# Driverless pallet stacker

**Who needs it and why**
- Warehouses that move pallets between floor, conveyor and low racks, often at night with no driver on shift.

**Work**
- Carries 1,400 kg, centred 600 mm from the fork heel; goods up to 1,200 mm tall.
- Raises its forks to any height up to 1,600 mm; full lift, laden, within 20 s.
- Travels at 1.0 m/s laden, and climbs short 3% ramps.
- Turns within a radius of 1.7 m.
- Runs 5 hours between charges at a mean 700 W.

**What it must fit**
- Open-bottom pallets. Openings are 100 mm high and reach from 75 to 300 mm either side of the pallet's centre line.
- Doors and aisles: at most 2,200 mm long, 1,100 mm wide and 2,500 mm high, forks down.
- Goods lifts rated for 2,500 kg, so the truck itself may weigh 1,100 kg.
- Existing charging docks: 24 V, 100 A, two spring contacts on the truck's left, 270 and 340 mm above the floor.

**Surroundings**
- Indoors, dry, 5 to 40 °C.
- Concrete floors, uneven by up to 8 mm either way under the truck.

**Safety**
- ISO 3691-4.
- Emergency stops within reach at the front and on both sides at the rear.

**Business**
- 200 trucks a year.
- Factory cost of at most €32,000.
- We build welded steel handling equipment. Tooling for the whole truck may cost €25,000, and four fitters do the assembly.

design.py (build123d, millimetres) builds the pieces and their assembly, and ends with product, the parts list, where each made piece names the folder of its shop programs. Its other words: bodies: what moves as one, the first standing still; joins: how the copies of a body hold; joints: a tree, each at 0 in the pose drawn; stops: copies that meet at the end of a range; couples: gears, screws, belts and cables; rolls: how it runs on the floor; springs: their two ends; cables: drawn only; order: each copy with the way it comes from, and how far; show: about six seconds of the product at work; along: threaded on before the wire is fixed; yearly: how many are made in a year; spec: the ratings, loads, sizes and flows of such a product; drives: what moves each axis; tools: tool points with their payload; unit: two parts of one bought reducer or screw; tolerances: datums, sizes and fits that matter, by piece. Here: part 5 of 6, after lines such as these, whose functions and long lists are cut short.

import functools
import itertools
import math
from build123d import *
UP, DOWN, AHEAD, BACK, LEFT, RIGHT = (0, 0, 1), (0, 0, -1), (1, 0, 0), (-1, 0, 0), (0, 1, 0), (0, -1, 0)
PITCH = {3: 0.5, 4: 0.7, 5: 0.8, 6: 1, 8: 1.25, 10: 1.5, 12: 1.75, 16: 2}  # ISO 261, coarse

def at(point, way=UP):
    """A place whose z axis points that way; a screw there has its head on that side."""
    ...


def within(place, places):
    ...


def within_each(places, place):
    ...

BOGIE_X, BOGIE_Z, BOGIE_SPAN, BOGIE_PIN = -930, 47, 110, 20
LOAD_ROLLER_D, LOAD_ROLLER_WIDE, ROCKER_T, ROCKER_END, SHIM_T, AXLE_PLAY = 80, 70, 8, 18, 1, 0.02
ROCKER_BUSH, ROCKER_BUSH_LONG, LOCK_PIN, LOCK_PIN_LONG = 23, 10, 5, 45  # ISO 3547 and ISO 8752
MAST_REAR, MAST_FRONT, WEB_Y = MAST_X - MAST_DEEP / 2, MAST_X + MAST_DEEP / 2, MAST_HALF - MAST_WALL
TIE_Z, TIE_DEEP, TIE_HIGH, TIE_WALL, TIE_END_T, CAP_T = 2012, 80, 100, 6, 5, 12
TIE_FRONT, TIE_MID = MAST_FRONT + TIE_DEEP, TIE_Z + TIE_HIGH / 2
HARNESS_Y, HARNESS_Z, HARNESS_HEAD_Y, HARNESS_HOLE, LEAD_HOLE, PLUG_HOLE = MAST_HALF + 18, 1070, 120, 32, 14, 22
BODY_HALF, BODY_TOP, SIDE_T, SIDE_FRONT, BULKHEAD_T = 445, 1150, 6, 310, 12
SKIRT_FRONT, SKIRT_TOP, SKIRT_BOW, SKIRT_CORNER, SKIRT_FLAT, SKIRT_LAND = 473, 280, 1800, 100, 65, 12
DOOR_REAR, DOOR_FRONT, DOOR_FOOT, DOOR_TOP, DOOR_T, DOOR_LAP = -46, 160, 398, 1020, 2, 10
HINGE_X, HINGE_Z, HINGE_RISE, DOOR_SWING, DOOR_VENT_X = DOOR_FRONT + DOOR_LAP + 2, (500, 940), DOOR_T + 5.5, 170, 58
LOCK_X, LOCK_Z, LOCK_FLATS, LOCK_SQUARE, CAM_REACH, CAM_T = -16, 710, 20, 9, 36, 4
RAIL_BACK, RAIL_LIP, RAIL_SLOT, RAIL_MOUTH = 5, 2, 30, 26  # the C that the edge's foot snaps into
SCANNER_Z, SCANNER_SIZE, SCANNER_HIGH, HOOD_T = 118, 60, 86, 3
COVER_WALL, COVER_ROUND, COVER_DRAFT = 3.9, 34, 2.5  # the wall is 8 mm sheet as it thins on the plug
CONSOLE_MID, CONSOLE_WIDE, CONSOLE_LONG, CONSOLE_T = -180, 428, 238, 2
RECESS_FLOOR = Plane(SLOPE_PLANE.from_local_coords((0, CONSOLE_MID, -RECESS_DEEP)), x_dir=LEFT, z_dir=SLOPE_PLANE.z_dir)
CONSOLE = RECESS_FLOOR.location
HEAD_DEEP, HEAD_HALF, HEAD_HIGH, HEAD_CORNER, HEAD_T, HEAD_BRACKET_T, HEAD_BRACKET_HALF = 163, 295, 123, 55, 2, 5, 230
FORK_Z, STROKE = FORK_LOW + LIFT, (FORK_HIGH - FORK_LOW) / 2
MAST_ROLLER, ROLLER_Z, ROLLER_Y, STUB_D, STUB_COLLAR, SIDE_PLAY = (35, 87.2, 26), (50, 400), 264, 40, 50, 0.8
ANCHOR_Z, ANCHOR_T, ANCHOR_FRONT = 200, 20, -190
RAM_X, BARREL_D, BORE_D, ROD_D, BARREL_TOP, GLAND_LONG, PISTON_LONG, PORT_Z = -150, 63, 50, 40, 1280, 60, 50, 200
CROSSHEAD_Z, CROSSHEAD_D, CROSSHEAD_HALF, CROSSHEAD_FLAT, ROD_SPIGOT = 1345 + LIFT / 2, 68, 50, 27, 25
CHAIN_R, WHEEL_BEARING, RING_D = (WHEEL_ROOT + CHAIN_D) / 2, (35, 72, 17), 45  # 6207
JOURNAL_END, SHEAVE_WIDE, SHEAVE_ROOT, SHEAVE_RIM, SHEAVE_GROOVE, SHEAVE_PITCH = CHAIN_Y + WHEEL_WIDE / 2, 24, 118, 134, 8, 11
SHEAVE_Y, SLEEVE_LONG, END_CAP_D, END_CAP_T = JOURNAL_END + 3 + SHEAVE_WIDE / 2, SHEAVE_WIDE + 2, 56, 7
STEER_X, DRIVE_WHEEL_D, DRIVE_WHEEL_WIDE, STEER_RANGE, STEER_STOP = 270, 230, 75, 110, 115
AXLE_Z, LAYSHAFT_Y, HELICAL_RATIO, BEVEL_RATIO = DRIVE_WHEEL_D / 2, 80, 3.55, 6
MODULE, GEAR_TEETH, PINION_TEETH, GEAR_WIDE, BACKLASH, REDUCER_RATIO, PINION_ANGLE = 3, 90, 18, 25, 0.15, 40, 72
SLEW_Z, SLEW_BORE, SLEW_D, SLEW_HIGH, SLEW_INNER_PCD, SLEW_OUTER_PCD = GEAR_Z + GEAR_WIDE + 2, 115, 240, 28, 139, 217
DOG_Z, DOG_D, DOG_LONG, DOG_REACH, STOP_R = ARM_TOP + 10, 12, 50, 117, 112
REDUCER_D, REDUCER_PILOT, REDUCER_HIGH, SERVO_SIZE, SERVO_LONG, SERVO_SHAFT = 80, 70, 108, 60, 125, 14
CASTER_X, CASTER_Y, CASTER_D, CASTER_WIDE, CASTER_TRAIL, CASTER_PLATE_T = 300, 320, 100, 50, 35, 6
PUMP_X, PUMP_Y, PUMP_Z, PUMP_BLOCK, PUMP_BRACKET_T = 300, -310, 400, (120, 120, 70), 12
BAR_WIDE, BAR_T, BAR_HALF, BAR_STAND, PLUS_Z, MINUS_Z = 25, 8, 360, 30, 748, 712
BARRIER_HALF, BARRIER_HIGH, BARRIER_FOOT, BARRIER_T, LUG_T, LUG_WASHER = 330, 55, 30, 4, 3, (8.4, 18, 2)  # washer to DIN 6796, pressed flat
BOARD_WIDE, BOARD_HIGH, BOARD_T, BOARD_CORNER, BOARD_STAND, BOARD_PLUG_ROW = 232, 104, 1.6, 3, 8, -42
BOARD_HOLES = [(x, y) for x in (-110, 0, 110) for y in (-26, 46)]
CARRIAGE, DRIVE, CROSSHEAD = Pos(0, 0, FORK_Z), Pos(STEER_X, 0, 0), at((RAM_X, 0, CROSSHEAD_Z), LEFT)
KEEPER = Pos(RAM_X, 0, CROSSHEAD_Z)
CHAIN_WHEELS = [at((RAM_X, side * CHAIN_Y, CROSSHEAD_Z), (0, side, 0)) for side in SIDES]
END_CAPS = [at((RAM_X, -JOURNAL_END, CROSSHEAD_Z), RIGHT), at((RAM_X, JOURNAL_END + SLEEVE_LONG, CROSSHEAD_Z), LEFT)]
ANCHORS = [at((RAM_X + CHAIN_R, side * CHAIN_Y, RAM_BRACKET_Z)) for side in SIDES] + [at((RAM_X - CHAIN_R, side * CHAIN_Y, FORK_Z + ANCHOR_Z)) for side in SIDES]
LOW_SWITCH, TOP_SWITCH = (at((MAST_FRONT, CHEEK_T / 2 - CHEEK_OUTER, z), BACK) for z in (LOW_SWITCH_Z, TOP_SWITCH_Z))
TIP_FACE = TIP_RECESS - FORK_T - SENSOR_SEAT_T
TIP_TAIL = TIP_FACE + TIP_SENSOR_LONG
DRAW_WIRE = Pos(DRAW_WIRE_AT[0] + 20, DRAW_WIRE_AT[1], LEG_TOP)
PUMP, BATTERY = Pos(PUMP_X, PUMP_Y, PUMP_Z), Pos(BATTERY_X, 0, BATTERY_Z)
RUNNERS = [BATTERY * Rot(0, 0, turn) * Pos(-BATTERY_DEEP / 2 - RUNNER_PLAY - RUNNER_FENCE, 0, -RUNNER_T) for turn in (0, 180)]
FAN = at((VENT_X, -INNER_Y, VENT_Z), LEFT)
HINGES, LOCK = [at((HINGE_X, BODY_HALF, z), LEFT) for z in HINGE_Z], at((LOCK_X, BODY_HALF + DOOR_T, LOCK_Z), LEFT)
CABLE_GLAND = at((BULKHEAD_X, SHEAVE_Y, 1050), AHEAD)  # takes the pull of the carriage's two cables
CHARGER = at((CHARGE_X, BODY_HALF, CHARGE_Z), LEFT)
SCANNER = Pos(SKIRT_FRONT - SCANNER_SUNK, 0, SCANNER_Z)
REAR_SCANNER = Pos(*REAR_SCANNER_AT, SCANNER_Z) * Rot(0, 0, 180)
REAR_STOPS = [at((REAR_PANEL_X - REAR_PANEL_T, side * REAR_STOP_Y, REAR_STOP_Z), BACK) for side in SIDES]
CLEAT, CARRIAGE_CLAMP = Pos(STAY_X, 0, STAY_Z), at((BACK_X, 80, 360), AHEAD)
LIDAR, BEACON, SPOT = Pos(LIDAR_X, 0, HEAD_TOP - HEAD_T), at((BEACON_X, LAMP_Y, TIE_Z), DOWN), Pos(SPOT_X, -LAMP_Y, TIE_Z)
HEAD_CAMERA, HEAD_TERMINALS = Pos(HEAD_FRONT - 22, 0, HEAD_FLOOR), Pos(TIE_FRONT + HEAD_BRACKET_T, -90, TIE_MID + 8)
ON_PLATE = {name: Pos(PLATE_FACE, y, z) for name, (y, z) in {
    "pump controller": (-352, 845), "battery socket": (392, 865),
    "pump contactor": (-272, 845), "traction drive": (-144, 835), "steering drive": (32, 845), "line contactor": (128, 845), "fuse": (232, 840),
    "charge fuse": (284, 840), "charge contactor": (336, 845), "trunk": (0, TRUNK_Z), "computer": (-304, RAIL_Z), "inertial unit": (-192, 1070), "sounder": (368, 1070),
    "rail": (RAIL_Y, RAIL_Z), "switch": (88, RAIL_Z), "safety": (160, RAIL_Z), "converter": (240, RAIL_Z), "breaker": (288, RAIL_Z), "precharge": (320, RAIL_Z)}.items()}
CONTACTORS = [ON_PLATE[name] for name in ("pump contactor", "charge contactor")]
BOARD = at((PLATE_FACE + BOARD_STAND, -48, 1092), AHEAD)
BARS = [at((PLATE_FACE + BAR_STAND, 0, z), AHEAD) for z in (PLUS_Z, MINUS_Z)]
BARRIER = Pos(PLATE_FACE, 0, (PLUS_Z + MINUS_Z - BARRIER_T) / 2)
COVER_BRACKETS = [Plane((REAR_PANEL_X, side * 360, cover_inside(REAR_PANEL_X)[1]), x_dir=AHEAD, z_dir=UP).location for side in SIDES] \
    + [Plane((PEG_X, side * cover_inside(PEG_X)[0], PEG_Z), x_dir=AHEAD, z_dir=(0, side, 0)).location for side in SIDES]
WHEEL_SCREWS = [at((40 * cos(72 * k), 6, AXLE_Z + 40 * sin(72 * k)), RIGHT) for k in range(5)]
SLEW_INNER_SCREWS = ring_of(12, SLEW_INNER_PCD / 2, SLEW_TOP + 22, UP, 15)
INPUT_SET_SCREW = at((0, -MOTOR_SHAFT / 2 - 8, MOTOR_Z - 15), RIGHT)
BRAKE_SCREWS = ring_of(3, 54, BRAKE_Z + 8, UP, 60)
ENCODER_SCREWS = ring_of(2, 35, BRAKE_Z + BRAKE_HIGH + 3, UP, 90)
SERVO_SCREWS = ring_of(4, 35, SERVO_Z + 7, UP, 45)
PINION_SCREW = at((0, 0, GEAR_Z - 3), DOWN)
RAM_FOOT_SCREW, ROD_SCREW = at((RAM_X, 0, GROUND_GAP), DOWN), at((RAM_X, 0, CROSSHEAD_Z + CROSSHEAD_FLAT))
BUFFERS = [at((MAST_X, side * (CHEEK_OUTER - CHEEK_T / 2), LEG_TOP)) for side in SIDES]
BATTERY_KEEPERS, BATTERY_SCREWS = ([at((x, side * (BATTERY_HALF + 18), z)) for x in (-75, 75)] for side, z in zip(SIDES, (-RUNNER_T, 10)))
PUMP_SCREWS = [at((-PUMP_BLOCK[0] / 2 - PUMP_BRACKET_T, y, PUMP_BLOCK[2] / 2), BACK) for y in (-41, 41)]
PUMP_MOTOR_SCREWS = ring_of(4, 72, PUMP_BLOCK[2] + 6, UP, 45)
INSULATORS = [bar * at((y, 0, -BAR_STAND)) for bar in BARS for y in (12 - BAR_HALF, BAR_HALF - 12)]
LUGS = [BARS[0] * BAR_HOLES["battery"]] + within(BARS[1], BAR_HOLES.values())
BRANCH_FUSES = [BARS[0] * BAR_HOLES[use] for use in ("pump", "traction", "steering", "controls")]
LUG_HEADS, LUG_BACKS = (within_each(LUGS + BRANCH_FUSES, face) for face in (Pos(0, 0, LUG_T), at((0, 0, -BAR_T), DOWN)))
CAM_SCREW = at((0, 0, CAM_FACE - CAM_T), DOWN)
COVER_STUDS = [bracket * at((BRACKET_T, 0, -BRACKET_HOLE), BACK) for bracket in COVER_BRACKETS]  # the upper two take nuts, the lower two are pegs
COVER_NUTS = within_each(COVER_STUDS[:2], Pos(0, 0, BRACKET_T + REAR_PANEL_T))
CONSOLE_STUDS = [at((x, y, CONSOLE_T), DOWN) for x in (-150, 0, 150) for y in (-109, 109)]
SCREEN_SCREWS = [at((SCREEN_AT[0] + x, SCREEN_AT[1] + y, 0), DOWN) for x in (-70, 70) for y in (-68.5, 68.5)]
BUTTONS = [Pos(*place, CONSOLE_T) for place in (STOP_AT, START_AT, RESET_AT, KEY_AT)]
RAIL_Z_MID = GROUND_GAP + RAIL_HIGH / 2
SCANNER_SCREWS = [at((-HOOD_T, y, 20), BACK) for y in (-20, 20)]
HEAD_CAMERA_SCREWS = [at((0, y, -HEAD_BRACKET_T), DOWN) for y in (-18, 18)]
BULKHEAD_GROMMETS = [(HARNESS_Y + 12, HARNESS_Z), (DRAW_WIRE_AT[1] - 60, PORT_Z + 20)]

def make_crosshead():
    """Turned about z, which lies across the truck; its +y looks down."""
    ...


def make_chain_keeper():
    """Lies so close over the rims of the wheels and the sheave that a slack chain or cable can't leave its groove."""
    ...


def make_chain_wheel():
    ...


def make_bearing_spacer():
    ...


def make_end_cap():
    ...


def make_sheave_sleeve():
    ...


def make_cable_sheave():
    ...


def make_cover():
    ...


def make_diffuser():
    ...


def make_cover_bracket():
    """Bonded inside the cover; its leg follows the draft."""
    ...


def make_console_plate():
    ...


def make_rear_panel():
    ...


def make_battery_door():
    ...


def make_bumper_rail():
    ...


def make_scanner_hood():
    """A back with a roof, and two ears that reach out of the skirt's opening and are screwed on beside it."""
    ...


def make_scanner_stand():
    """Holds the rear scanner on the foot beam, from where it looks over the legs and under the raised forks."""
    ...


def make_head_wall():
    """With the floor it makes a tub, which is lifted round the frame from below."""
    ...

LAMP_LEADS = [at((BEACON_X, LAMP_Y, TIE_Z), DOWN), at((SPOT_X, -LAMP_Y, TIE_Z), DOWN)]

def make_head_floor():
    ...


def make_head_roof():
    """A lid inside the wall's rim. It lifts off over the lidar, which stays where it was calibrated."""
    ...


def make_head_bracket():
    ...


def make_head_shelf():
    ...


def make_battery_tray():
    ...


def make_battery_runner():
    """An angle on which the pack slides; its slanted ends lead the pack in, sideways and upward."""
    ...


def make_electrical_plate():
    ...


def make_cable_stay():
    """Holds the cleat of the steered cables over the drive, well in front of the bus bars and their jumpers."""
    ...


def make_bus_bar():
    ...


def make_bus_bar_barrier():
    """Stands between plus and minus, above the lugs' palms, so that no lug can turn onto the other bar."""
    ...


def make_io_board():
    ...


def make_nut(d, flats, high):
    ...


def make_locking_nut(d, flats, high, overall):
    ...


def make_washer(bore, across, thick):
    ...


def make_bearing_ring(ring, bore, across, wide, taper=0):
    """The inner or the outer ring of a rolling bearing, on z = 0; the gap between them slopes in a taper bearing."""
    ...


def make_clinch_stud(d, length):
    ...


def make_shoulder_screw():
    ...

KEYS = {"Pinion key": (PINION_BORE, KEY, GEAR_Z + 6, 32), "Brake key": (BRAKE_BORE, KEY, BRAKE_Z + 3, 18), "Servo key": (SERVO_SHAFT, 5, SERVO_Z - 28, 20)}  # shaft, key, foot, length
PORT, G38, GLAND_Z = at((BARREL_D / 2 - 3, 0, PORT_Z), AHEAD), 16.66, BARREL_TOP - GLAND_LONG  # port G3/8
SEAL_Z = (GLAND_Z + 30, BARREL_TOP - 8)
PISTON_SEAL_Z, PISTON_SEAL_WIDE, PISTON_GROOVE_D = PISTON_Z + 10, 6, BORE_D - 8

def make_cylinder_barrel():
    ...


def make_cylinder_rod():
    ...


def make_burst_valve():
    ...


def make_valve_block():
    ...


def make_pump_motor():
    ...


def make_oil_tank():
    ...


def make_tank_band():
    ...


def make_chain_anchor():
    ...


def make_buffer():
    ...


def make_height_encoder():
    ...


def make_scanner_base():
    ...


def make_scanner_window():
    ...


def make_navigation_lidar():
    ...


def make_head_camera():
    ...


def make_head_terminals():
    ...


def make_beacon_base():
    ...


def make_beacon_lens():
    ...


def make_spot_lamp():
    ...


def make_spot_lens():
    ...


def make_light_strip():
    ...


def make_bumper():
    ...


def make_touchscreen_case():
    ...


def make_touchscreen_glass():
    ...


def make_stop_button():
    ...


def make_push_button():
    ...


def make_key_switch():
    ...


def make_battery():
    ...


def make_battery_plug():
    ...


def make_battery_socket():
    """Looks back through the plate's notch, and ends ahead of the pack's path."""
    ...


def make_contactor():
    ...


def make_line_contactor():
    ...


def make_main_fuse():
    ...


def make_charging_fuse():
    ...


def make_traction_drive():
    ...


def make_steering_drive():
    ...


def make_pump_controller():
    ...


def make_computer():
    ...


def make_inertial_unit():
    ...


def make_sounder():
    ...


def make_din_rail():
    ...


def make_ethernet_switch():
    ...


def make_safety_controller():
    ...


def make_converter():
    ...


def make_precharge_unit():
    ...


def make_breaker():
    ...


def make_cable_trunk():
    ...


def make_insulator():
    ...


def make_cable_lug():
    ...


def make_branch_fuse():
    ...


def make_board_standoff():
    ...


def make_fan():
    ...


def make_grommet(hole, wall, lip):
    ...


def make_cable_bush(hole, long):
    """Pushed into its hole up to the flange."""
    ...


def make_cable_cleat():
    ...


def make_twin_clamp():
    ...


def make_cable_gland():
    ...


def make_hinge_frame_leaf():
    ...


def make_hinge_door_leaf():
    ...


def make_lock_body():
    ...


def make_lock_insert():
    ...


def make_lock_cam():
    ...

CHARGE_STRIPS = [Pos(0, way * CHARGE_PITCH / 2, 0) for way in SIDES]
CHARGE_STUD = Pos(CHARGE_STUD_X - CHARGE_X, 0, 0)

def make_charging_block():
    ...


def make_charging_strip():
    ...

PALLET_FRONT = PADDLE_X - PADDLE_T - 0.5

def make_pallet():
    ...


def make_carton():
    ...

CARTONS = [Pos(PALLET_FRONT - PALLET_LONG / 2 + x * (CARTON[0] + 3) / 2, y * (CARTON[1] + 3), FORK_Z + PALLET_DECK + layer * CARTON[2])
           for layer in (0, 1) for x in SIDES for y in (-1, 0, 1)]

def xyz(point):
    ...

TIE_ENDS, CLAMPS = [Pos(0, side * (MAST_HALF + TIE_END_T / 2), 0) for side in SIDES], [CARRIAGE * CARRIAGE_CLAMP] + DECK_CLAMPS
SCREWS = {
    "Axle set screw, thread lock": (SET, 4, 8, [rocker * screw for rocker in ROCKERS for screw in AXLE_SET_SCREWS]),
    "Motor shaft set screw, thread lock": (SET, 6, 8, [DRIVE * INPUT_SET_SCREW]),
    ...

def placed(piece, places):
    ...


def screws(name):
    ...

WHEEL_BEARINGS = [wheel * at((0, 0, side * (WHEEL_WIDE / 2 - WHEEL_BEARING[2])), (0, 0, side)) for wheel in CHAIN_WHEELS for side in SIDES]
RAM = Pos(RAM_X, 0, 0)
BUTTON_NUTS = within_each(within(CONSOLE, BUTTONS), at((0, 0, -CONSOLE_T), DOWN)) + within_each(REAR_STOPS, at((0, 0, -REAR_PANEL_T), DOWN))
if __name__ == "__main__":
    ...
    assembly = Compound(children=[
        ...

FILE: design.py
        DRAW_WIRE * make_height_encoder(),  # Lift height encoder-1
        *placed(make_buffer(), BUFFERS),  # Buffer

        RAM * make_cylinder_barrel(),  # Cylinder barrel-1
        RAM * make_cylinder_rod(),  # Cylinder rod-1
        RAM * Pos(0, 0, PISTON_SEAL_Z) * make_washer(PISTON_GROOVE_D, BORE_D + 1.4, PISTON_SEAL_WIDE),  # Piston seal-1
        RAM * Pos(0, 0, SEAL_Z[0]) * make_washer(ROD_D - 1.4, ROD_D + 8, 6),  # Rod seal-1
        RAM * Pos(0, 0, SEAL_Z[1]) * make_washer(ROD_D - 1.4, ROD_D + 8, 6),  # Rod wiper-1
        RAM * PORT * make_burst_valve(),  # Burst valve-1
        CROSSHEAD * make_crosshead(),  # Crosshead-1
        KEEPER * make_chain_keeper(),  # Chain keeper-1
        *placed(make_chain_wheel(), CHAIN_WHEELS),  # Chain wheel
        *placed(make_bearing_ring("inner", *WHEEL_BEARING), WHEEL_BEARINGS),  # Chain wheel bearing inner ring
        *placed(make_bearing_ring("outer", *WHEEL_BEARING), WHEEL_BEARINGS),  # Chain wheel bearing outer ring
        *placed(make_bearing_spacer(), CHAIN_WHEELS),  # Bearing spacer
        *placed(make_end_cap(), END_CAPS),  # End cap
        CROSSHEAD * Pos(0, 0, JOURNAL_END) * make_sheave_sleeve(),  # Sheave sleeve-1
        CROSSHEAD * Pos(0, 0, SHEAVE_Y) * make_cable_sheave(),  # Cable sheave-1
        *placed(make_chain_anchor(), ANCHORS),  # Chain anchor
        *placed(make_nut(16, 24, 14.8), within_each(ANCHORS, Pos(0, 0, ANCHOR_T)) + within_each(ANCHORS, Pos(0, 0, -14.8))),  # Anchor nut
        *placed(make_nut(16, 24, 8), within_each(ANCHORS, Pos(0, 0, -22.8))),  # Anchor lock nut
        PUMP * make_valve_block(),  # Pump and valve block-1
        PUMP * make_pump_motor(),  # Pump motor-1
        PUMP * make_oil_tank(),  # Oil tank-1
        PUMP * make_tank_band(),  # Tank band-1

        Pos() * make_battery_tray(),  # Battery tray-1
        *placed(make_battery_runner(), RUNNERS),  # Battery runner
        *placed(make_shoulder_screw(), within(BATTERY, BATTERY_KEEPERS)),  # Battery keeper
        BATTERY * make_battery(),  # Battery-1
        ON_PLATE["battery socket"] * make_battery_plug(),  # Battery plug-1
        ON_PLATE["battery socket"] * make_battery_socket(),  # Battery socket-1
        Pos() * make_electrical_plate(),  # Electrical plate-1
        *placed(make_contactor(), CONTACTORS),  # Contactor
        ON_PLATE["line contactor"] * make_line_contactor(),  # Line contactor-1
        ON_PLATE["fuse"] * make_main_fuse(),  # Main fuse-1
        ON_PLATE["charge fuse"] * make_charging_fuse(),  # Charging fuse-1
        ON_PLATE["traction drive"] * make_traction_drive(),  # Traction drive-1
        ON_PLATE["steering drive"] * make_steering_drive(),  # Steering drive-1
        ON_PLATE["pump controller"] * make_pump_controller(),  # Pump controller-1
        ON_PLATE["computer"] * make_computer(),  # Navigation computer-1
        ON_PLATE["inertial unit"] * make_inertial_unit(),  # Inertial unit-1
        ON_PLATE["sounder"] * make_sounder(),  # Sounder-1
        ON_PLATE["rail"] * make_din_rail(),  # DIN rail-1
        ON_PLATE["switch"] * make_ethernet_switch(),  # Ethernet switch-1
        ON_PLATE["safety"] * make_safety_controller(),  # Safety controller-1
        ON_PLATE["converter"] * make_converter(),  # Converter-1
        ON_PLATE["breaker"] * make_breaker(),  # Control breaker-1
        ON_PLATE["precharge"] * make_precharge_unit(),  # Precharge unit-1
        ON_PLATE["trunk"] * make_cable_trunk(),  # Cable trunk-1
        *placed(make_insulator(), INSULATORS),  # Insulator
        *placed(make_bus_bar(), BARS),  # Bus bar
        *placed(make_cable_lug(), LUGS),  # Cable lug
        *placed(make_washer(*LUG_WASHER), LUG_HEADS + LUG_BACKS),  # Lug washer
        *placed(make_locking_nut(8, 13, 6.8, 9.2), within_each(LUG_BACKS, Pos(0, 0, LUG_WASHER[2]))),  # Lug nut
        BARRIER * make_bus_bar_barrier(),  # Bus bar barrier-1
        BRANCH_FUSES[0] * make_branch_fuse(),  # Pump fuse-1
        BRANCH_FUSES[1] * make_branch_fuse(),  # Traction fuse-1
        BRANCH_FUSES[2] * make_branch_fuse(),  # Steering fuse-1
        BRANCH_FUSES[3] * make_branch_fuse(),  # Precharge fuse-1
        Pos() * make_cable_stay(),  # Cable stay-1
        CLEAT * make_cable_cleat(),  # Cable cleat-1
        *placed(make_twin_clamp(), CLAMPS),  # Twin cable clamp
        *placed(make_board_standoff(), [BOARD * Pos(*hole) for hole in BOARD_HOLES]),  # Board standoff
        BOARD * make_io_board(),  # IO board-1
        FAN * make_fan(),  # Fan-1
        *placed(make_grommet(40, BULKHEAD_T, 3), [at((MAST_FRONT, y, z), AHEAD) for y, z in BULKHEAD_GROMMETS]),  # Grommet
        at((TIE_FRONT - TIE_WALL, HARNESS_HEAD_Y, TIE_MID), AHEAD) * make_grommet(HARNESS_HOLE, TIE_WALL, 2),  # Head grommet-1
        at((SKIRT_FRONT - SIDE_T, 0, RAIL_Z_MID), BACK) * make_cable_bush(LEAD_HOLE, SIDE_T + RAIL_BACK),  # Bumper lead bush-1
        TOP_SWITCH * at((0, 0, -TIE_DEEP), DOWN) * make_cable_bush(LEAD_HOLE, TIE_WALL),  # Switch lead bush-1
        *placed(make_cable_bush(PLUG_HOLE, HEAD_BRACKET_T + HEAD_T), within_each(LAMP_LEADS, at((0, 0, -HEAD_T - HEAD_BRACKET_T), DOWN))),  # Lamp lead bush
        CABLE_GLAND * make_cable_gland(),  # Cable gland-1
        CHARGER * make_charging_block(),  # Charging block-1
        *placed(make_charging_strip(), within(CHARGER, CHARGE_STRIPS)),  # Charging strip
        *placed(make_nut(10, 16, 8.4), within_each(within(CHARGER, CHARGE_STRIPS), CHARGE_STUD * at((0, 0, -SIDE_T - 8), DOWN))),  # Charging stud nut

        Pos() * make_cover(),  # Cover-1
        Pos() * make_diffuser(),  # Diffuser-1
        Pos() * make_light_strip(),  # LED light strip-1
        *placed(make_cover_bracket(), COVER_BRACKETS),  # Cover bracket
        *placed(make_clinch_stud(6, 16), COVER_STUDS),  # Cover stud
        *placed(make_washer(6.4, 18, 1.6), COVER_NUTS),  # Cover washer
        *placed(make_locking_nut(6, 10, 5.2, 7), within_each(COVER_NUTS, Pos(0, 0, 1.6))),  # Cover nut
        CONSOLE * make_console_plate(),  # Console plate-1
        *placed(make_clinch_stud(4, 12), within(CONSOLE, CONSOLE_STUDS)),  # Console stud
        *placed(make_washer(4.3, 9, 0.8), within_each(within(CONSOLE, CONSOLE_STUDS), Pos(0, 0, CONSOLE_T + COVER_WALL))),  # Console washer
        *placed(make_locking_nut(4, 7, 3.2, 5), within_each(within(CONSOLE, CONSOLE_STUDS), Pos(0, 0, CONSOLE_T + COVER_WALL + 0.8))),  # Console nut
        CONSOLE * make_touchscreen_case(),  # Touchscreen case-1
        CONSOLE * make_touchscreen_glass(),  # Touchscreen glass-1
        *placed(make_stop_button(), [CONSOLE * BUTTONS[0], *REAR_STOPS]),  # Emergency stop button
        CONSOLE * BUTTONS[1] * make_push_button(),  # Start button-1
        CONSOLE * BUTTONS[2] * make_push_button(),  # Reset button-1
        CONSOLE * BUTTONS[3] * make_key_switch(),  # Key switch-1
        *placed(make_nut(22, 27, 5), BUTTON_NUTS),  # Button nut
        Pos() * make_rear_panel(),  # Rear panel-1
        Pos() * make_battery_door(),  # Battery door-1
        *placed(make_hinge_frame_leaf(), HINGES),  # Hinge frame leaf
        *placed(make_hinge_door_leaf(), HINGES),  # Hinge door leaf
        LOCK * make_lock_body(),  # Door lock body-1
        LOCK * make_lock_insert(),  # Door lock insert-1
        LOCK * make_lock_cam(),  # Door lock cam-1
        LOCK * at((0, 0, -DOOR_T), DOWN) * make_nut(22, 27, 5),  # Door lock nut-1
        *placed(make_locking_nut(5, 8, 4.7, 6.2), within_each(SCREWS["Door leaf screw"][-1], at((0, 0, -DOOR_T - 3), DOWN))),  # Door leaf nut
        Pos() * make_bumper_rail(),  # Bumper rail-1
        Pos() * make_bumper(),  # Safety bumper-1
        SCANNER * make_scanner_hood(),  # Scanner hood-1
        REAR_SCANNER * make_scanner_stand(),  # Scanner stand-1
        *placed(make_scanner_base(), [SCANNER, REAR_SCANNER]),  # Obstacle scanner
        *placed(make_scanner_window(), [SCANNER, REAR_SCANNER]),  # Obstacle scanner window

        Pos() * make_head_bracket(),  # Head bracket-1
        Pos() * make_head_shelf(),  # Head shelf-1
        Pos() * make_head_wall(),  # Head wall-1
        Pos() * make_head_floor(),  # Head floor-1
        Pos() * make_head_roof(),  # Head roof-1
        HEAD_CAMERA * make_head_camera(),  # Head camera-1
        HEAD_TERMINALS * make_head_terminals(),  # Head junction box-1
        LIDAR * make_navigation_lidar(),  # Navigation lidar-1
        BEACON * make_beacon_base(),  # Beacon base-1
        BEACON * make_beacon_lens(),  # Beacon lamp-1
        SPOT * make_spot_lamp(),  # Spot housing-1
        SPOT * make_spot_lens(),  # Spot lamp-1

        Pos(PALLET_FRONT, 0, FORK_Z) * make_pallet(),  # Pallet-1
        *placed(make_carton(), CARTONS),  # Carton

        *screws("Axle set screw, thread lock"),  # Axle set screw, thread lock
        *screws("Motor shaft set screw, thread lock"),  # Motor shaft set screw, thread lock
        *screws("Caster screw, thread lock"),  # Caster screw, thread lock
        *screws("Wheel screw, thread lock"),  # Wheel screw, thread lock
        *screws("Outer ring screw"),  # Outer ring screw
        *screws("Inner ring screw"),  # Inner ring screw
        *screws("Motor screw, thread lock"),  # Motor screw, thread lock
        *screws("Brake screw, thread lock"),  # Brake screw, thread lock
        *screws("Encoder screw"),  # Encoder screw
        *screws("Reducer screw, thread lock"),  # Reducer screw, thread lock
        *screws("Servo screw, thread lock"),  # Servo screw, thread lock
        *screws("Pinion screw, thread lock"),  # Pinion screw, thread lock
        *screws("Steering stop screw"),  # Steering stop screw
        *screws("Limit sensor screw"),  # Limit sensor screw
        *screws("Jack screw"),  # Jack screw
        *screws("Frame lug screw, thread lock"),  # Frame lug screw, thread lock
        *screws("Mast cover screw, thread lock"),  # Mast cover screw, thread lock
        *screws("Keeper screw, thread lock"),  # Keeper screw, thread lock
        *screws("Twin clamp screw, thread lock"),  # Twin clamp screw, thread lock
        *screws("Stay screw, thread lock"),  # Stay screw, thread lock
        *screws("Cleat screw, thread lock"),  # Cleat screw, thread lock
        *screws("Runner screw, thread lock"),  # Runner screw, thread lock
        *screws("Head lid screw, thread lock"),  # Head lid screw, thread lock
        *screws("Cylinder foot screw"),  # Cylinder foot screw
        *screws("Rod screw"),  # Rod screw
        *screws("End cap screw, thread lock"),  # End cap screw, thread lock
        *screws("Sheave screw, thread lock"),  # Sheave screw, thread lock
        *screws("Top stop screw"),  # Top stop screw
        *screws("Thrust pad screw"),  # Thrust pad screw
        *screws("Paddle screw, thread lock"),  # Paddle screw, thread lock
        *screws("Carriage sensor screw"),  # Carriage sensor screw
        *screws("Height encoder screw"),  # Height encoder screw
        *screws("Power unit screw"),  # Power unit screw
        *screws("Pump flange screw"),  # Pump flange screw
        *screws("Tray screw"),  # Tray screw
        *screws("Battery screw"),  # Battery screw
        *screws("Battery stop screw"),  # Battery stop screw
        *screws("Plate screw, thread lock"),  # Plate screw, thread lock
        *screws("Unit screw, thread lock"),  # Unit screw, thread lock
        *screws("Rail and trunk screw, thread lock"),  # Rail and trunk screw, thread lock
        *screws("Bus bar screw"),  # Bus bar screw
        *screws("Lug screw"),  # Lug screw
        *screws("Board screw"),  # Board screw
        *screws("Fan screw"),  # Fan screw
        *screws("Charging block screw"),  # Charging block screw
        *screws("Door leaf screw"),  # Door leaf screw
        *screws("Hinge screw, thread lock"),  # Hinge screw, thread lock
        *screws("Cam screw, thread lock"),  # Cam screw, thread lock
        *screws("Rear panel screw, thread lock"),  # Rear panel screw, thread lock
        *screws("Screen screw"),  # Screen screw
        *screws("Bumper rail screw"),  # Bumper rail screw
        *screws("Hood screw, thread lock"),  # Hood screw, thread lock
        *screws("Scanner screw"),  # Scanner screw
        *screws("Stand screw, thread lock"),  # Stand screw, thread lock
        *screws("Head screw, thread lock"),  # Head screw, thread lock
        *screws("Head shell screw, thread lock"),  # Head shell screw, thread lock
        *screws("Lidar screw"),  # Lidar screw
        *screws("Lamp screw"),  # Lamp screw
        *screws("Head camera screw"),  # Head camera screw
        *screws("Head terminal screw, thread lock"),  # Head terminal screw, thread lock
    ])


# ================================================================ the product
S355, S235, DC01, C45, FREE_CUTTING = "structural steel S355", "mild steel S235", "steel DC01", "steel C45", "free-cutting steel 11SMnPb30"
BLACK, WHITE, ZINC, STEEL = "black paint", "white paint", "zinc steel", "steel"


def made(material, finish, *names):
    return {name: {"folder": FOLDERS.get(name, name.lower().replace(" ", "_")), "material": material, "finish": finish} for name in names}


def bought(what, finish, grams=None, material=None, threads=None, **more):
    return {"bought": what, "finish": finish} | {key: value for key, value in dict(grams=grams, material=material, threads=threads).items() if value} | more


def thread(place, d, start, end, male=False, pitch=None):
    """Between two depths under a screw's head."""
    return {"male": male, "d": d, "pitch": pitch or PITCH[d], "from": xyz(place * Pos(0, 0, -start)), "to": xyz(place * Pos(0, 0, -end))}


def tapped(places, d, start, end):
    return [thread(place, d, start, end) for place in places]


def male(d, low, high, pitch=None):
    return [thread(Pos(), d, -low, -high, True, pitch)]


def one(*names):
    return [f"{name}-1" for name in names]


def some(name, *numbers):
    return [f"{name}-{number}" for number in numbers]


def each(name, count=None):
    return some(name, *range(1, 1 + (count or len(SCREWS[name][-1]))))


def put(copies, way=UP, travel=50):
    return {"put": [copies] if isinstance(copies, str) else copies, "from": [round(v, 4) for v in way], "travel": travel}


def bring(copy, *moves):
    """A step of several straight moves, from the copy's place outward."""
    return {"put": [copy], "path": [list(move) for move in moves]}


def drive_in(name, *numbers):
    """Steps for screws, one for each way that they come from."""
    _, _, length, places = SCREWS[name]
    ways = {}
    for number in numbers or range(1, len(places) + 1):
        ways.setdefault(tuple(round(v, 4) + 0 for v in places[number - 1].z_axis.direction), []).append(f"{name}-{number}")
    return [put(copies, way, length + 2) for way, copies in ways.items()]


def bolt_lugs(*numbers):
    """Each lug is bolted through its bar, with a conical washer under the head and another under the locking nut."""
    return [put(some("Lug washer", *numbers), AHEAD), *drive_in("Lug screw", *numbers),
            put(some("Lug washer", *[n + len(LUG_HEADS) for n in numbers]), BACK), put(some("Lug nut", *numbers), BACK)]


def group(name, *steps):
    return {"group": name, "steps": list(steps)}


def rings(name, *numbers):
    return some(f"{name} inner ring", *numbers) + some(f"{name} outer ring", *numbers)


def welds(*pairs):
    return [[first, second, "weld"] for first, others in pairs for second in others]


def hinge(name, on, place, axis, **more):
    return {"name": name, "type": "hinge", "on": on, "moves": name, "at": xyz(place), "axis": axis, **more}


def seats(fit, d, face, *levels):
    """Seats of a turned piece, at those levels of its axis."""
    return {"general": "ISO 2768-mK", "datums": [face, (d / 2, 0, levels[0])], "features": [{"at": (d / 2, 0, z), "size": fit} for z in levels]}


FOLDERS = {"Right tie end": "tie_end_right", "Left tie end": "tie_end_left", "Right side plate": "side_plate_right", "Left side plate": "side_plate_left",
           "Right inner heel plate": "inner_heel_plate_right", "Left inner heel plate": "inner_heel_plate_left"}
INNER_HEELS = ("Right inner heel plate", "Left inner heel plate")
HANDS = ((1, "right", RIGHT), (2, "left", LEFT))
BRIGHT = ("Mast cover screw, thread lock", "Hood screw, thread lock")
GEARBOX = f"helical bevel wheel gearbox {HELICAL_RATIO * BEVEL_RATIO:.1f}:1, 1000 kg wheel load"
MOTOR, BRAKE = "servo motor 24 V 1.75 kW, 5.58 N m at 3000 rpm, 17 N m peak", "spring-applied brake 24 V 12 N m with hand release"
REDUCER = f"planetary reducer size {REDUCER_D}, {REDUCER_RATIO}:1, 110 N m, its output in two taper roller bearings for 4.5 kN at mid-shaft"
SERVO = "servo motor 24 V 400 W, 1.27 N m at 3000 rpm, with absolute safety encoder"
SLEWING, CASTER = f"sealed crossed roller bearing {SLEW_BORE} x {SLEW_D} x {SLEW_HIGH}", f"swivel caster {CASTER_D} x {CASTER_WIDE}, polyurethane, 500 kg"
CYLINDER = f"single-acting hydraulic cylinder, bore {BORE_D}, rod {ROD_D}, stroke {STROKE:g}, 200 bar"
POWER_UNIT = "hydraulic power unit 24 V 2.2 kW, 7 L/min, relief at 175 bar, with check valve, proportional lowering valve and suppressed motor"
DRIVE_WHEEL, ROLLER = f"polyurethane drive wheel {DRIVE_WHEEL_D} x {DRIVE_WHEEL_WIDE}", "sealed mast roller bearing {} x {} x {}".format(*MAST_ROLLER)
SCREEN, CHARGE_PLATE = "7 inch touchscreen 24 V 6 W with power over Ethernet", "charging contact plate, two poles, 100 A"
SCANNER_UNIT, BEACON_UNIT, SPOT_UNIT = "270 degree safety laser scanner 24 V 4 W", "green LED beacon 24 V 3 W", "blue LED spot lamp 24 V 8 W"
HINGE, DOOR_LOCK = f"surface hinge 58 x 66 with a stop at {DOOR_SWING} degrees", "quarter-turn lock M22 with detents"
BUTTON_THREAD, PANEL_NUT_THREAD = male(22, -16, 0, 1.5), [thread(Pos(), 22, 0, -5, pitch=1.5)]

GEARBOX_PARTS = one("Gearbox case", "Gearbox input pinion", "Gearbox layshaft", "Gearbox output shaft", "Output lip seal") + rings("Gearbox bearing", 1, 2, 3) + rings("Taper bearing", 1, 2)
MOTOR_PARTS = one("Traction motor housing", "Traction motor stator", "Traction motor rotor") + rings("Motor bearing", 1, 2)
RAIL_UNITS = one("Ethernet switch", "Safety controller", "Converter", "Control breaker", "Precharge unit")
CONSOLE_OUT = tuple(RECESS_FLOOR.z_dir)
CONSOLE_IN = tuple(-RECESS_FLOOR.z_dir)

product = {
    "name": "Driverless pallet stacker, a warehouse mobile robot",
    "yearly": 200,
    "pieces": {
        **made(S355, BLACK, "Foot beam", "Leg cheek", "Mast channel", "Top tie", "Mast cap", "Bulkhead", "Ram bracket", "Drive arm", "Arm lug", "Arm web",
               "Fork", "Fork nose", "Sensor seat", "Back plate", "Carriage cheek", "Anchor plate", "Heel stop", "Roller stub", "Spring post"),
        **made("structural steel S690", BLACK, "Heel plate", *INNER_HEELS),
        **made(S235, BLACK, "Right tie end", "Left tie end", "Cable duct", "Right side plate", "Left side plate", "Skirt", "Deck", "Tray ledge", "Plate tab", "Peg lug",
               "Pump bracket", "Battery tray", "Heel paddle", "Rear panel", "Scanner hood", "Scanner stand", "Head bracket", "Head shelf", "Fork conduit", "Chain keeper", "Cable stay"),
        **made(S355, "blackened steel", "Rocker", "Frame lug", "Top stop"),
        **made(DC01, BLACK, "Battery door", "Console plate", "Mast cover"),
        **made(DC01, WHITE, "Head wall", "Head floor", "Head roof"),
        **made(S235, ZINC, "Cover bracket"),
        **made(C45, "blackened steel", "Roller axle", "Bogie pin", "Motor adapter", "Chain wheel"),
        **made("hardened shaft steel", "blackened steel", "Arm pin"),
        **made("alloy steel 42CrMo4", "blackened steel", "Steering gear", "Steering pinion", "Crosshead"),
        **made(FREE_CUTTING, "blackened steel", "Spring cap", "Heel pin", "Bearing spacer", "End cap", "Sheave sleeve"),
        **made("phosphor bronze", "bronze", "Arm bush", "Thrust pad", "Heel bush"),
        **made("spring steel", STEEL, "Arm spring", "Heel spring"),
        **made("acetal (POM)", "black plastic", "Cable sheave", "Battery runner"),
        **made("ABS", "white plastic", "Cover"),
        **made("acrylic", "#58b4ff plastic", "Diffuser"),
        **made("aluminium 5052-H32", "aluminium", "Electrical plate"),
        **made("aluminium 6061-T6", "aluminium", "Bumper rail"),
        **made("copper", "tin", "Bus bar"),
        **made("phenolic laminate", "#a02818 plastic", "Bus bar barrier"),
        **made("FR4", "green plastic", "IO board"),

        **{name: {"bought": f"{standard} M{d}x{length}", "finish": ZINC if name in BRIGHT else "blackened steel"} for name, (standard, d, length, _) in SCREWS.items()},
        "Anchor nut": {"bought": "ISO4032 M16"},
        "Anchor lock nut": {"bought": "ISO4035 M16"},
        "Jack lock nut": {"bought": "ISO4035 M16"},
        "Pad lock nut": {"bought": "ISO4032 M12"},
        "Charging stud nut": {"bought": "ISO4032 M10", "finish": "brass"},
        "Door leaf nut": {"bought": "ISO7040 M5"},
        "Lug nut": {"bought": "ISO7040 M8"},
        "Lug washer": bought("conical washer DIN 6796 8.4 x 18 x 2", ZINC, material="spring steel"),
        "Cover stud": {"bought": "STUD M6x16"},
        "Cover washer": bought("wide washer ISO 7093 6.4 x 18 x 1.6", ZINC, material="steel"),
        "Cover nut": {"bought": "ISO7040 M6"},
        "Console nut": {"bought": "ISO10511 M4"},
        "Console washer": {"bought": "ISO7089 M4"},
        "Console stud": {"bought": "STUD M4x12", "finish": BLACK},
        "Stop dog": bought(f"heavy spring pin ISO 8752 {DOG_D} x {DOG_LONG}", "blackened steel", material="spring steel"),
        "Lock pin": bought(f"heavy spring pin ISO 8752 {LOCK_PIN} x {LOCK_PIN_LONG}", "blackened steel", material="spring steel"),
        "Rocker bush": bought(f"wrapped bush ISO 3547 {BOGIE_PIN} x {ROCKER_BUSH} x {ROCKER_BUSH_LONG}, PTFE-lined", "bronze", material="phosphor bronze"),
        "Battery keeper": bought("shoulder screw ISO 7379 10 x 16, M8", "blackened steel", material="steel", threads=male(8, -13, 0)),
        "Shim": bought("shim ring DIN 988 20 x 28 x 1", STEEL, material="steel"),
        "Pinion washer": bought("heavy washer 9 x 28 x 3", ZINC, material="steel"),
        **{name: bought(f"parallel key DIN 6885 A {size} x {size} x {long}", STEEL, material="steel") for name, (_, size, _, long) in KEYS.items()},
        "Button nut": bought("panel nut M22 x 1.5", "black plastic", 3, "PA6", PANEL_NUT_THREAD),
        "Load roller": bought(f"polyurethane load roller {LOAD_ROLLER_D} x {LOAD_ROLLER_WIDE} with steel core", "#3a2a22 plastic", 800),
        "Load roller bearing inner ring": {"bought": "BEARING 6204"},
        "Load roller bearing outer ring": {"bought": "BEARING 6204"},
        "Caster plate": bought(CASTER, ZINC, 1000),
        "Caster fork": bought(CASTER, ZINC, 1000),
        "Caster wheel": bought(CASTER, "#3a2a22 plastic", 1200),

        "Slewing bearing outer ring": bought(SLEWING, STEEL, 3700),
        "Slewing bearing inner ring": bought(SLEWING, STEEL, 3100),
        "Steering limit sensor": bought("inductive limit sensor 24 V, shielded, 4 mm range, PNP, normally closed", "#e0a020 plastic", 25),
        "Steering reducer case": bought(REDUCER, "aluminium", 2300, threads=tapped(SERVO_SCREWS, 5, 7, 20)),
        "Steering reducer output": bought(REDUCER, STEEL, 1100, threads=tapped([PINION_SCREW], 8, 7, 28)),
        "Steering reducer input": bought(REDUCER, STEEL, 200),
        "Steering servo stator": bought(SERVO, BLACK, 1050),
        "Steering servo rotor": bought(SERVO, STEEL, 450),
        "Gearbox case": bought(GEARBOX, "dark grey paint", 14000, "cast iron", tapped(SLEW_INNER_SCREWS, 8, 77, 93)),
        "Gearbox input pinion": bought(GEARBOX, STEEL, 700, threads=tapped([INPUT_SET_SCREW], 6, -1, 8)),
        "Gearbox layshaft": bought(GEARBOX, STEEL, 2400),
        "Gearbox output shaft": bought(GEARBOX, STEEL, 3400, threads=tapped(WHEEL_SCREWS, 10, 12, 25)),
        "Gearbox bearing inner ring": bought(GEARBOX, STEEL, 45),
        "Gearbox bearing outer ring": bought(GEARBOX, STEEL, 85),
        "Taper bearing inner ring": bought(GEARBOX, STEEL, 190),
        "Taper bearing outer ring": bought(GEARBOX, STEEL, 140),
        "Output lip seal": bought(GEARBOX, "black rubber", 20, "rubber NBR"),
        "Drive wheel hub": bought(DRIVE_WHEEL, "dark grey paint", 4200, "cast iron"),
        "Drive tyre": bought(DRIVE_WHEEL, "#3a2a22 plastic", 1150),
        "Traction motor housing": bought(MOTOR, BLACK, 3000, "aluminium", tapped(BRAKE_SCREWS, 6, 8, 20)),
        "Traction motor stator": bought(MOTOR, "copper", 5200),
        "Traction motor rotor": bought(MOTOR, STEEL, 3200),
        "Motor bearing inner ring": bought(MOTOR, STEEL, 45),
        "Motor bearing outer ring": bought(MOTOR, STEEL, 85),
        "Traction brake magnet": bought(BRAKE, ZINC, 1700, threads=tapped(ENCODER_SCREWS, 4, 3, 13)),
        "Traction brake disc": bought(BRAKE, "dark grey paint", 200),
        "Traction encoder": bought("safety sine-cosine hollow-shaft encoder, 1024 lines, 5 V", "black plastic", 180),

        "Mast roller inner ring": bought(ROLLER, STEEL, 230),
        "Mast roller outer ring": bought(ROLLER, STEEL, 700),
        "Chain wheel bearing inner ring": bought("sealed ball bearing 6207-2RS", STEEL, 100),
        "Chain wheel bearing outer ring": bought("sealed ball bearing 6207-2RS", STEEL, 190),
        "Cylinder barrel": bought(CYLINDER, BLACK, 16000, "steel", [thread(RAM.inverse() * RAM_FOOT_SCREW, 12, 41, 70), thread(PORT, G38, 0, 16, pitch=1.337)]),
        "Cylinder rod": bought(CYLINDER, "chrome", 9900, "steel", [thread(Pos(0, 0, CROSSHEAD_Z), 10, 0, 28)]),
        "Piston seal": bought(CYLINDER, "black rubber", 4, "rubber NBR"),
        "Rod seal": bought(CYLINDER, "black rubber", 4, "rubber NBR"),
        "Rod wiper": bought(CYLINDER, "black rubber", 4, "rubber NBR"),
        "Burst valve": bought("hose burst valve G3/8 with swivel elbow", ZINC, 180, threads=male(G38, -12, 0, 1.337)),
        "Chain anchor": bought("leaf chain anchor bolt M16 for LH0846", "blackened steel", 200, "steel", male(16, -40, 48)),
        "Pump and valve block": bought(POWER_UNIT, "aluminium", 5000, threads=tapped(PUMP_SCREWS, 10, PUMP_BRACKET_T, 34) + tapped(PUMP_MOTOR_SCREWS, 6, 6, 20)),
        "Pump motor": bought(POWER_UNIT, BLACK, 7500),
        "Oil tank": bought(POWER_UNIT, "#d8d0b0 plastic", 3000, "HDPE"),  # with its oil
        "Tank band": bought("worm-drive hose clip 100 to 120 x 12", ZINC, material="steel"),
        "Buffer": bought("rubber buffer 28 x 10 with M8 stud", "black rubber", 20, threads=male(8, -12, 0)),

        "Proximity switch": bought("inductive proximity switch M12 x 1, 24 V, 6 mm range", "chrome", 30, threads=male(12, -39, 10, 1)),

        "Fork tip sensor": bought("diffuse photoelectric sensor M18 x 1, 24 V, with M8 connector", "#c0281e plastic", 45, threads=male(18, TIP_FACE, TIP_TAIL, 1)),
        "Lift height encoder": bought("absolute multi-turn draw-wire encoder 2 m, 24 V, CANopen", "aluminium", 450),
        "Draw wire eye": bought("eye bolt M6", ZINC, 12, threads=male(6, -10, 0)),
        "Pallet camera": bought("3D camera, power over Ethernet, 6 W", "black plastic", 130),
        "Head camera": bought("upright 3D camera, power over Ethernet, 6 W", "black plastic", 150, threads=tapped(HEAD_CAMERA_SCREWS, 4, HEAD_BRACKET_T, 14)),
        "Carriage junction box": bought("sensor junction box 24 V, four M12 ports", "black plastic", 250),
        "Head junction box": bought("junction box 24 V, five M12 ports", "black plastic", 120),
        "Obstacle scanner": bought(SCANNER_UNIT, "#2a3f78 paint", 230, threads=tapped(SCANNER_SCREWS, 3, HOOD_T, 11)),
        "Obstacle scanner window": bought(SCANNER_UNIT, "black plastic", 40, "PC"),
        "Navigation lidar": bought("360 degree navigation lidar 24 V 10 W", "black plastic", 800),
        "Beacon base": bought(BEACON_UNIT, "light grey plastic", 90),
        "Beacon lamp": bought(BEACON_UNIT, "#20e070 plastic", 50, "PC"),
        "Spot housing": bought(SPOT_UNIT, BLACK, 380),
        "Spot lamp": bought(SPOT_UNIT, "#2848ff plastic", 25, "PC"),
        "LED light strip": bought("blue LED light strip 24 V 11 W in a bendable profile", "#58b4ff plastic", 250),
        "Safety bumper": bought("rubber contact safety edge with snap-in foot, 8.2 kilohm end resistor", "black rubber", 1700, "rubber EPDM"),
        "Touchscreen case": bought(SCREEN, "black plastic", 520, threads=tapped(SCREEN_SCREWS, 3, CONSOLE_T, 7)),
        "Touchscreen glass": bought(SCREEN, "#b8c4e8 plastic", 60, "glass"),
        "Emergency stop button": bought("emergency stop button 22 mm, two NC contacts, 24 V 6 A", "#c0281e plastic", 60, threads=BUTTON_THREAD),
        "Start button": bought("green push button 22 mm, 24 V 6 A", "#20a050 plastic", 35, threads=BUTTON_THREAD),
        "Reset button": bought("blue push button 22 mm, 24 V 6 A", "#2848c0 plastic", 35, threads=BUTTON_THREAD),
        "Key switch": bought("key switch 22 mm, 24 V 16 A", "chrome", 60, threads=BUTTON_THREAD),

        "Battery": bought("lithium iron phosphate battery 24 V 180 Ah with protection (BMS, 300 A, 540 A peak), thermistors and CAN, steel case, flying leads", "dark grey paint", 80000),
        "Battery plug": bought("keyed battery plug, two poles, 350 A, 500 A peak", "#c0281e plastic", 450),
        "Battery socket": bought("keyed battery socket with flange, two poles, 350 A, 500 A peak", "#c0281e plastic", 400),
        "Line contactor": bought("DC contactor 400 A, 600 A peak, with mirror contact, coil 24 V 12 W with suppressor", "black plastic", 900),
        "Contactor": bought("DC contactor 200 A with mirror contact, coil 24 V 8 W with suppressor", "black plastic", 450),
        "Main fuse": bought("slow fuse 300 A in a covered holder, with a tap for the controls", "black plastic", 220),
        "Charging fuse": bought("fuse 125 A in a covered holder", "black plastic", 180),
        "Pump fuse": bought("bolt-on holder with a slow fuse of 160 A", "black plastic", 40),
        "Traction fuse": bought("bolt-on holder with a slow fuse of 160 A", "black plastic", 40),
        "Steering fuse": bought("bolt-on holder with a fuse of 40 A", "black plastic", 40),
        "Precharge fuse": bought("bolt-on holder with a fuse of 10 A", "black plastic", 40),
        "Precharge unit": bought("precharge relay 24 V with a resistor of 10 ohm, 50 W", "light grey plastic", 150),
        "Traction drive": bought("servo drive 24 V 100 A, 250 A peak, CAN, safe torque off, logic supply, brake and encoder outputs", "aluminium", 1800),
        "Steering drive": bought("servo drive 24 V 25 A, 70 A peak, CAN, safe torque off, logic supply", "aluminium", 600),
        "Pump controller": bought("PWM pump controller 24 V with soft start, limited to 160 A, CAN, logic supply", "aluminium", 800),
        "Navigation computer": bought("fanless computer 24 V 35 W with wireless LAN antennas", "dark grey paint", 1400),
        "Inertial unit": bought("inertial measurement unit 5 V", "#e07020 paint", 70),
        "Sounder": bought("sounder 24 V 2 W", "black plastic", 80),
        "DIN rail": bought("top-hat rail IEC 60715 35 x 7.5", ZINC, 80, "steel"),
        "Ethernet switch": bought("Ethernet switch 24 V, seven ports, with power over Ethernet", "dark grey plastic", 300),
        "Safety controller": bought("safety controller 24 V, two channels, with speed and angle monitor, force-guided relay outputs and CAN", "#e0c020 plastic", 650),
        "Converter": bought("isolated DC/DC converter 24 V to 24 V, 240 W", "aluminium", 650),
        "Control breaker": bought("DC circuit breaker 16 A", "light grey plastic", 120),
        "Cable trunk": bought("slotted cable trunk 60 x 80", "light grey plastic", 450, "PVC"),
        "Insulator": bought("bus bar insulator M6 x 30", "#a02818 plastic", 30, threads=male(6, -8, 0) + [thread(Pos(0, 0, BAR_STAND), 6, 0, 12)]),
        "Cable lug": bought("crimp cable lug for M8, to 70 mm2", "chrome", 35, "copper"),
        "Cable cleat": bought("cable cleat with five ways, 5 to 9 mm", "black plastic", 70, "PA6"),
        "Twin cable clamp": bought("twin clamp DIN 3015-3 for two 6 mm cables", "black plastic", 35, "PA6"),
        "Board standoff": bought("brass spacer M3 x 8, male and female", "brass", 2, "brass", male(3, -BOARD_STAND - 6, -BOARD_STAND) + [thread(Pos(), 3, 0, 6)]),
        "Fan": bought("brushless fan 120 x 25, 24 V 4 W", "black plastic", 160),
        "Grommet": bought("rubber grommet for a 40 mm hole", "black rubber", material="rubber EPDM"),
        "Head grommet": bought(f"rubber grommet for a {HARNESS_HOLE} mm hole", "black rubber", material="rubber EPDM"),
        "Bumper lead bush": bought(f"rubber cable bush {LEAD_HOLE} x {SIDE_T + RAIL_BACK}", "black rubber", material="rubber EPDM"),
        "Switch lead bush": bought(f"rubber cable bush {LEAD_HOLE} x {TIE_WALL}", "black rubber", material="rubber EPDM"),
        "Lamp lead bush": bought(f"rubber cable bush {PLUG_HOLE} x {HEAD_BRACKET_T + HEAD_T}", "black rubber", material="rubber EPDM"),
        "Cable gland": bought("cable gland M25 x 1.5 with an insert for two 6 mm cables", "black plastic", 20, "PA6", male(25, -10, 0, 1.5)),
        "Hinge frame leaf": bought(HINGE, "chrome", 65),
        "Hinge door leaf": bought(HINGE, "chrome", 45),
        "Door lock body": bought(DOOR_LOCK, BLACK, 25, threads=male(22, -8, 0, 1.5)),
        "Door lock insert": bought(DOOR_LOCK, BLACK, 15, threads=tapped([CAM_SCREW], 6, 0.3, 12)),
        "Door lock cam": bought(f"lock cam, reach {CAM_REACH}", ZINC, material="steel"),
        "Door lock nut": bought("lock nut M22 x 1.5", ZINC, material="steel", threads=PANEL_NUT_THREAD),
        "Charging block": bought(CHARGE_PLATE, "#1c6a58 plastic", 650),
        "Charging strip": bought(CHARGE_PLATE, "copper", 280, "copper", [thread(CHARGE_STUD, 10, 10, 30, True)]),
        "Pallet": bought("open-bottom wooden pallet", "pine", material="pine", prop=True),
        "Carton": bought("carton of goods", "#9a7550 paint", 12000, prop=True),
    },
    "bodies": {
        "frame": one("Foot beam"),
        "float": one("Drive arm", "Arm web", "Slewing bearing outer ring", "Steering reducer case", "Steering servo stator") + each("Arm lug", 2) + each("Spring post", 2) + each("Arm bush", 2)
        + each("Steering limit sensor", 2) + each("Outer ring screw") + each("Reducer screw, thread lock") + each("Servo screw, thread lock")
        + each("Steering stop screw") + each("Limit sensor screw"),
        "steering": one("Slewing bearing inner ring", "Steering gear", "Motor adapter", "Stop dog", "Gearbox case", "Output lip seal", "Traction motor housing",
                        "Traction motor stator", "Traction brake magnet", "Traction encoder") + each("Gearbox bearing outer ring", 3) + each("Taper bearing outer ring", 2)
        + each("Motor bearing outer ring", 2) + each("Inner ring screw") + each("Motor screw, thread lock") + each("Brake screw, thread lock") + each("Encoder screw"),
        "steering pinion": one("Steering pinion", "Steering reducer output", "Pinion key", "Pinion washer", "Pinion screw, thread lock"),
        "steering rotor": one("Steering reducer input", "Steering servo rotor", "Servo key"),
        "traction": one("Drive wheel hub", "Drive tyre", "Gearbox output shaft") + each("Taper bearing inner ring", 2) + each("Wheel screw, thread lock"),
        "layshaft": one("Gearbox layshaft") + some("Gearbox bearing inner ring", 2, 3),
        "traction rotor": one("Gearbox input pinion", "Traction motor rotor", "Traction brake disc", "Brake key", "Gearbox bearing inner ring", "Motor shaft set screw, thread lock")
        + each("Motor bearing inner ring", 2),
        "lift": one("Back plate", "Anchor plate", "Heel stop", "Proximity switch", "Pallet camera", "Carriage junction box", "Draw wire eye", "Pallet") + each("Fork", 2) + each("Fork nose", 2)
        + each("Heel plate", 2) + one(*INNER_HEELS) + each("Carriage cheek", 2) + each("Roller stub", 4) + each("Mast roller inner ring", 4) + each("Thrust pad", 4) + each("Heel bush", 2)
        + each("Heel spring", 2) + each("Fork tip sensor", 2) + some("Chain anchor", 3, 4) + some("Anchor nut", 3, 4, 7, 8) + some("Anchor lock nut", 3, 4)
        + each("Fork conduit", 2) + each("Sensor seat", 2) + each("Pad lock nut", 4) + one("Twin cable clamp", "Twin clamp screw, thread lock")
        + each("Thrust pad screw") + each("Carriage sensor screw") + each("Carton", len(CARTONS)),
        "heel paddle": one("Heel paddle") + each("Heel pin", 2) + each("Paddle screw, thread lock"),
        "ram": one("Cylinder rod", "Piston seal", "Crosshead", "Chain keeper", "Sheave sleeve", "Rod screw", "End cap screw, thread lock", "Sheave screw, thread lock")
        + each("Chain wheel bearing inner ring", 4) + each("Bearing spacer", 2) + each("End cap", 2) + each("Keeper screw, thread lock"),
        "cable sheave": one("Cable sheave"),
        "door": one("Battery door", "Door lock body", "Door lock nut") + each("Hinge door leaf", 2) + each("Door leaf screw") + each("Door leaf nut", 4),
        "door lock": one("Door lock insert", "Door lock cam", "Cam screw, thread lock"),
        **{f"mast roller {n}": some("Mast roller outer ring", n) for n in range(1, 5)},
        **{f"load roller {n}": some("Load roller", n) + some("Load roller bearing outer ring", 2 * n - 1, 2 * n) for n in range(1, 5)},
        **{f"{hand} chain wheel": some("Chain wheel", n) + some("Chain wheel bearing outer ring", 2 * n - 1, 2 * n) for n, hand, _ in HANDS},
        **{f"{hand} bogie": some("Rocker", 2 * n - 1, 2 * n) + some("Rocker bush", 2 * n - 1, 2 * n) + some("Roller axle", 2 * n - 1, 2 * n) + some("Shim", *range(4 * n - 3, 4 * n + 1))
           + some("Load roller bearing inner ring", *range(4 * n - 3, 4 * n + 1)) + some("Axle set screw, thread lock", *range(4 * n - 3, 4 * n + 1)) for n, hand, _ in HANDS},
        **{f"{hand} caster": some("Caster fork", n) for n, hand, _ in HANDS},
        **{f"{hand} caster wheel": some("Caster wheel", n) for n, hand, _ in HANDS},
    },
    "joins": [
        *welds(("Foot beam-1", each("Leg cheek", 4) + each("Mast channel", 2) + one("Bulkhead")),
               ("Top tie-1", each("Mast channel", 2) + one("Right tie end", "Left tie end", "Mast cap")), ("Mast channel-2", one("Cable duct")),
               ("Bulkhead-1", each("Mast channel", 2) + one("Ram bracket", "Right side plate", "Left side plate", "Deck") + each("Tray ledge", 2)),
               ("Right side plate-1", one("Skirt", "Deck", "Tray ledge", "Peg lug", "Pump bracket") + some("Plate tab", 1, 2)),
               ("Left side plate-1", one("Skirt", "Deck") + ["Tray ledge-2", "Peg lug-2"] + some("Plate tab", 3, 4)),
               ("Deck-1", one("Skirt")), ("Drive arm-1", each("Arm lug", 2) + one("Arm web")), ("Arm web-1", each("Arm lug", 2) + each("Spring post", 2)),
               ("Back plate-1", each("Heel plate", 2) + one(*INNER_HEELS) + each("Carriage cheek", 2) + one("Anchor plate", "Heel stop")),
               *[(f"Fork-{n}", [f"{name}-{n}" for name in ("Fork nose", "Fork conduit", "Heel plate", "Carriage cheek")] + one(inner)) for n, inner in enumerate(INNER_HEELS, 1)],
               *[(f"Fork nose-{n}", some("Sensor seat", n)) for n in (1, 2)],
               ("Carriage cheek-1", ["Heel plate-1"] + some("Roller stub", 1, 2)), ("Carriage cheek-2", ["Heel plate-2"] + some("Roller stub", 3, 4)),
               ("Anchor plate-1", one(*INNER_HEELS)), ("Head wall-1", one("Head floor")), ("Head bracket-1", one("Head shelf"))),
        *[[f"Load roller bearing outer ring-{n}", f"Load roller-{(n + 1) // 2}", "press"] for n in range(1, 9)],
        *[[f"Chain wheel bearing outer ring-{n}", f"Chain wheel-{(n + 1) // 2}", "press"] for n in range(1, 5)],
        *[[f"Mast roller inner ring-{n}", f"Roller stub-{n}", "press"] for n in range(1, 5)],
        *[[f"Arm bush-{n}", f"Arm lug-{n}", "press"] for n in (1, 2)],
        *[[bush, "Back plate-1", "press"] for bush in each("Heel bush", 2)],
        ["Stop dog-1", "Motor adapter-1", "press"],
        *[[f"Rocker bush-{n}", f"Rocker-{n}", "press"] for n in range(1, 5)],
        *[[f"Lock pin-{n}", piece, "press"] for n, pair in enumerate((("Leg cheek-1", "Bogie pin-1"), ("Leg cheek-4", "Bogie pin-2"), ("Frame lug-2", "Arm pin-1")), 1) for piece in pair],
        ["Tank band-1", "Oil tank-1", "clamp"],
        ["Oil tank-1", "Pump and valve block-1", "press"],  # the band squeezes its neck onto the block's spigot and O-ring
        *[[f"Cover stud-{n}", f"Cover bracket-{n}", "press"] for n in range(1, 5)],
        *[[stud, "Console plate-1", "press"] for stud in each("Console stud", 6)],
        *[[piece, "Cover-1", "glue"] for piece in each("Cover bracket", 4) + one("LED light strip")],
        ["Diffuser-1", "LED light strip-1", "glue"],
        ["Safety bumper-1", "Bumper rail-1", "snap"],  # its rubber foot is pressed in behind the lips, and peeled out to reach the screws
        *[[unit, "DIN rail-1", "snap"] for unit in RAIL_UNITS],
        ["Battery plug-1", "Battery socket-1", "press"],  # its spring contacts hold it, and a hand pulls it
        ["Bumper lead bush-1", "Skirt-1", "press"],
        ["Switch lead bush-1", "Top tie-1", "press"],
        *[[bush, "Head shelf-1", "press"] for bush in each("Lamp lead bush", 2)],
        *[["Pallet-1", fork, "rests"] for fork in each("Fork", 2)],
        *[[f"Carton-{n}", f"Carton-{n - 6}" if n > 6 else "Pallet-1", "rests"] for n in range(1, len(CARTONS) + 1)],
    ],
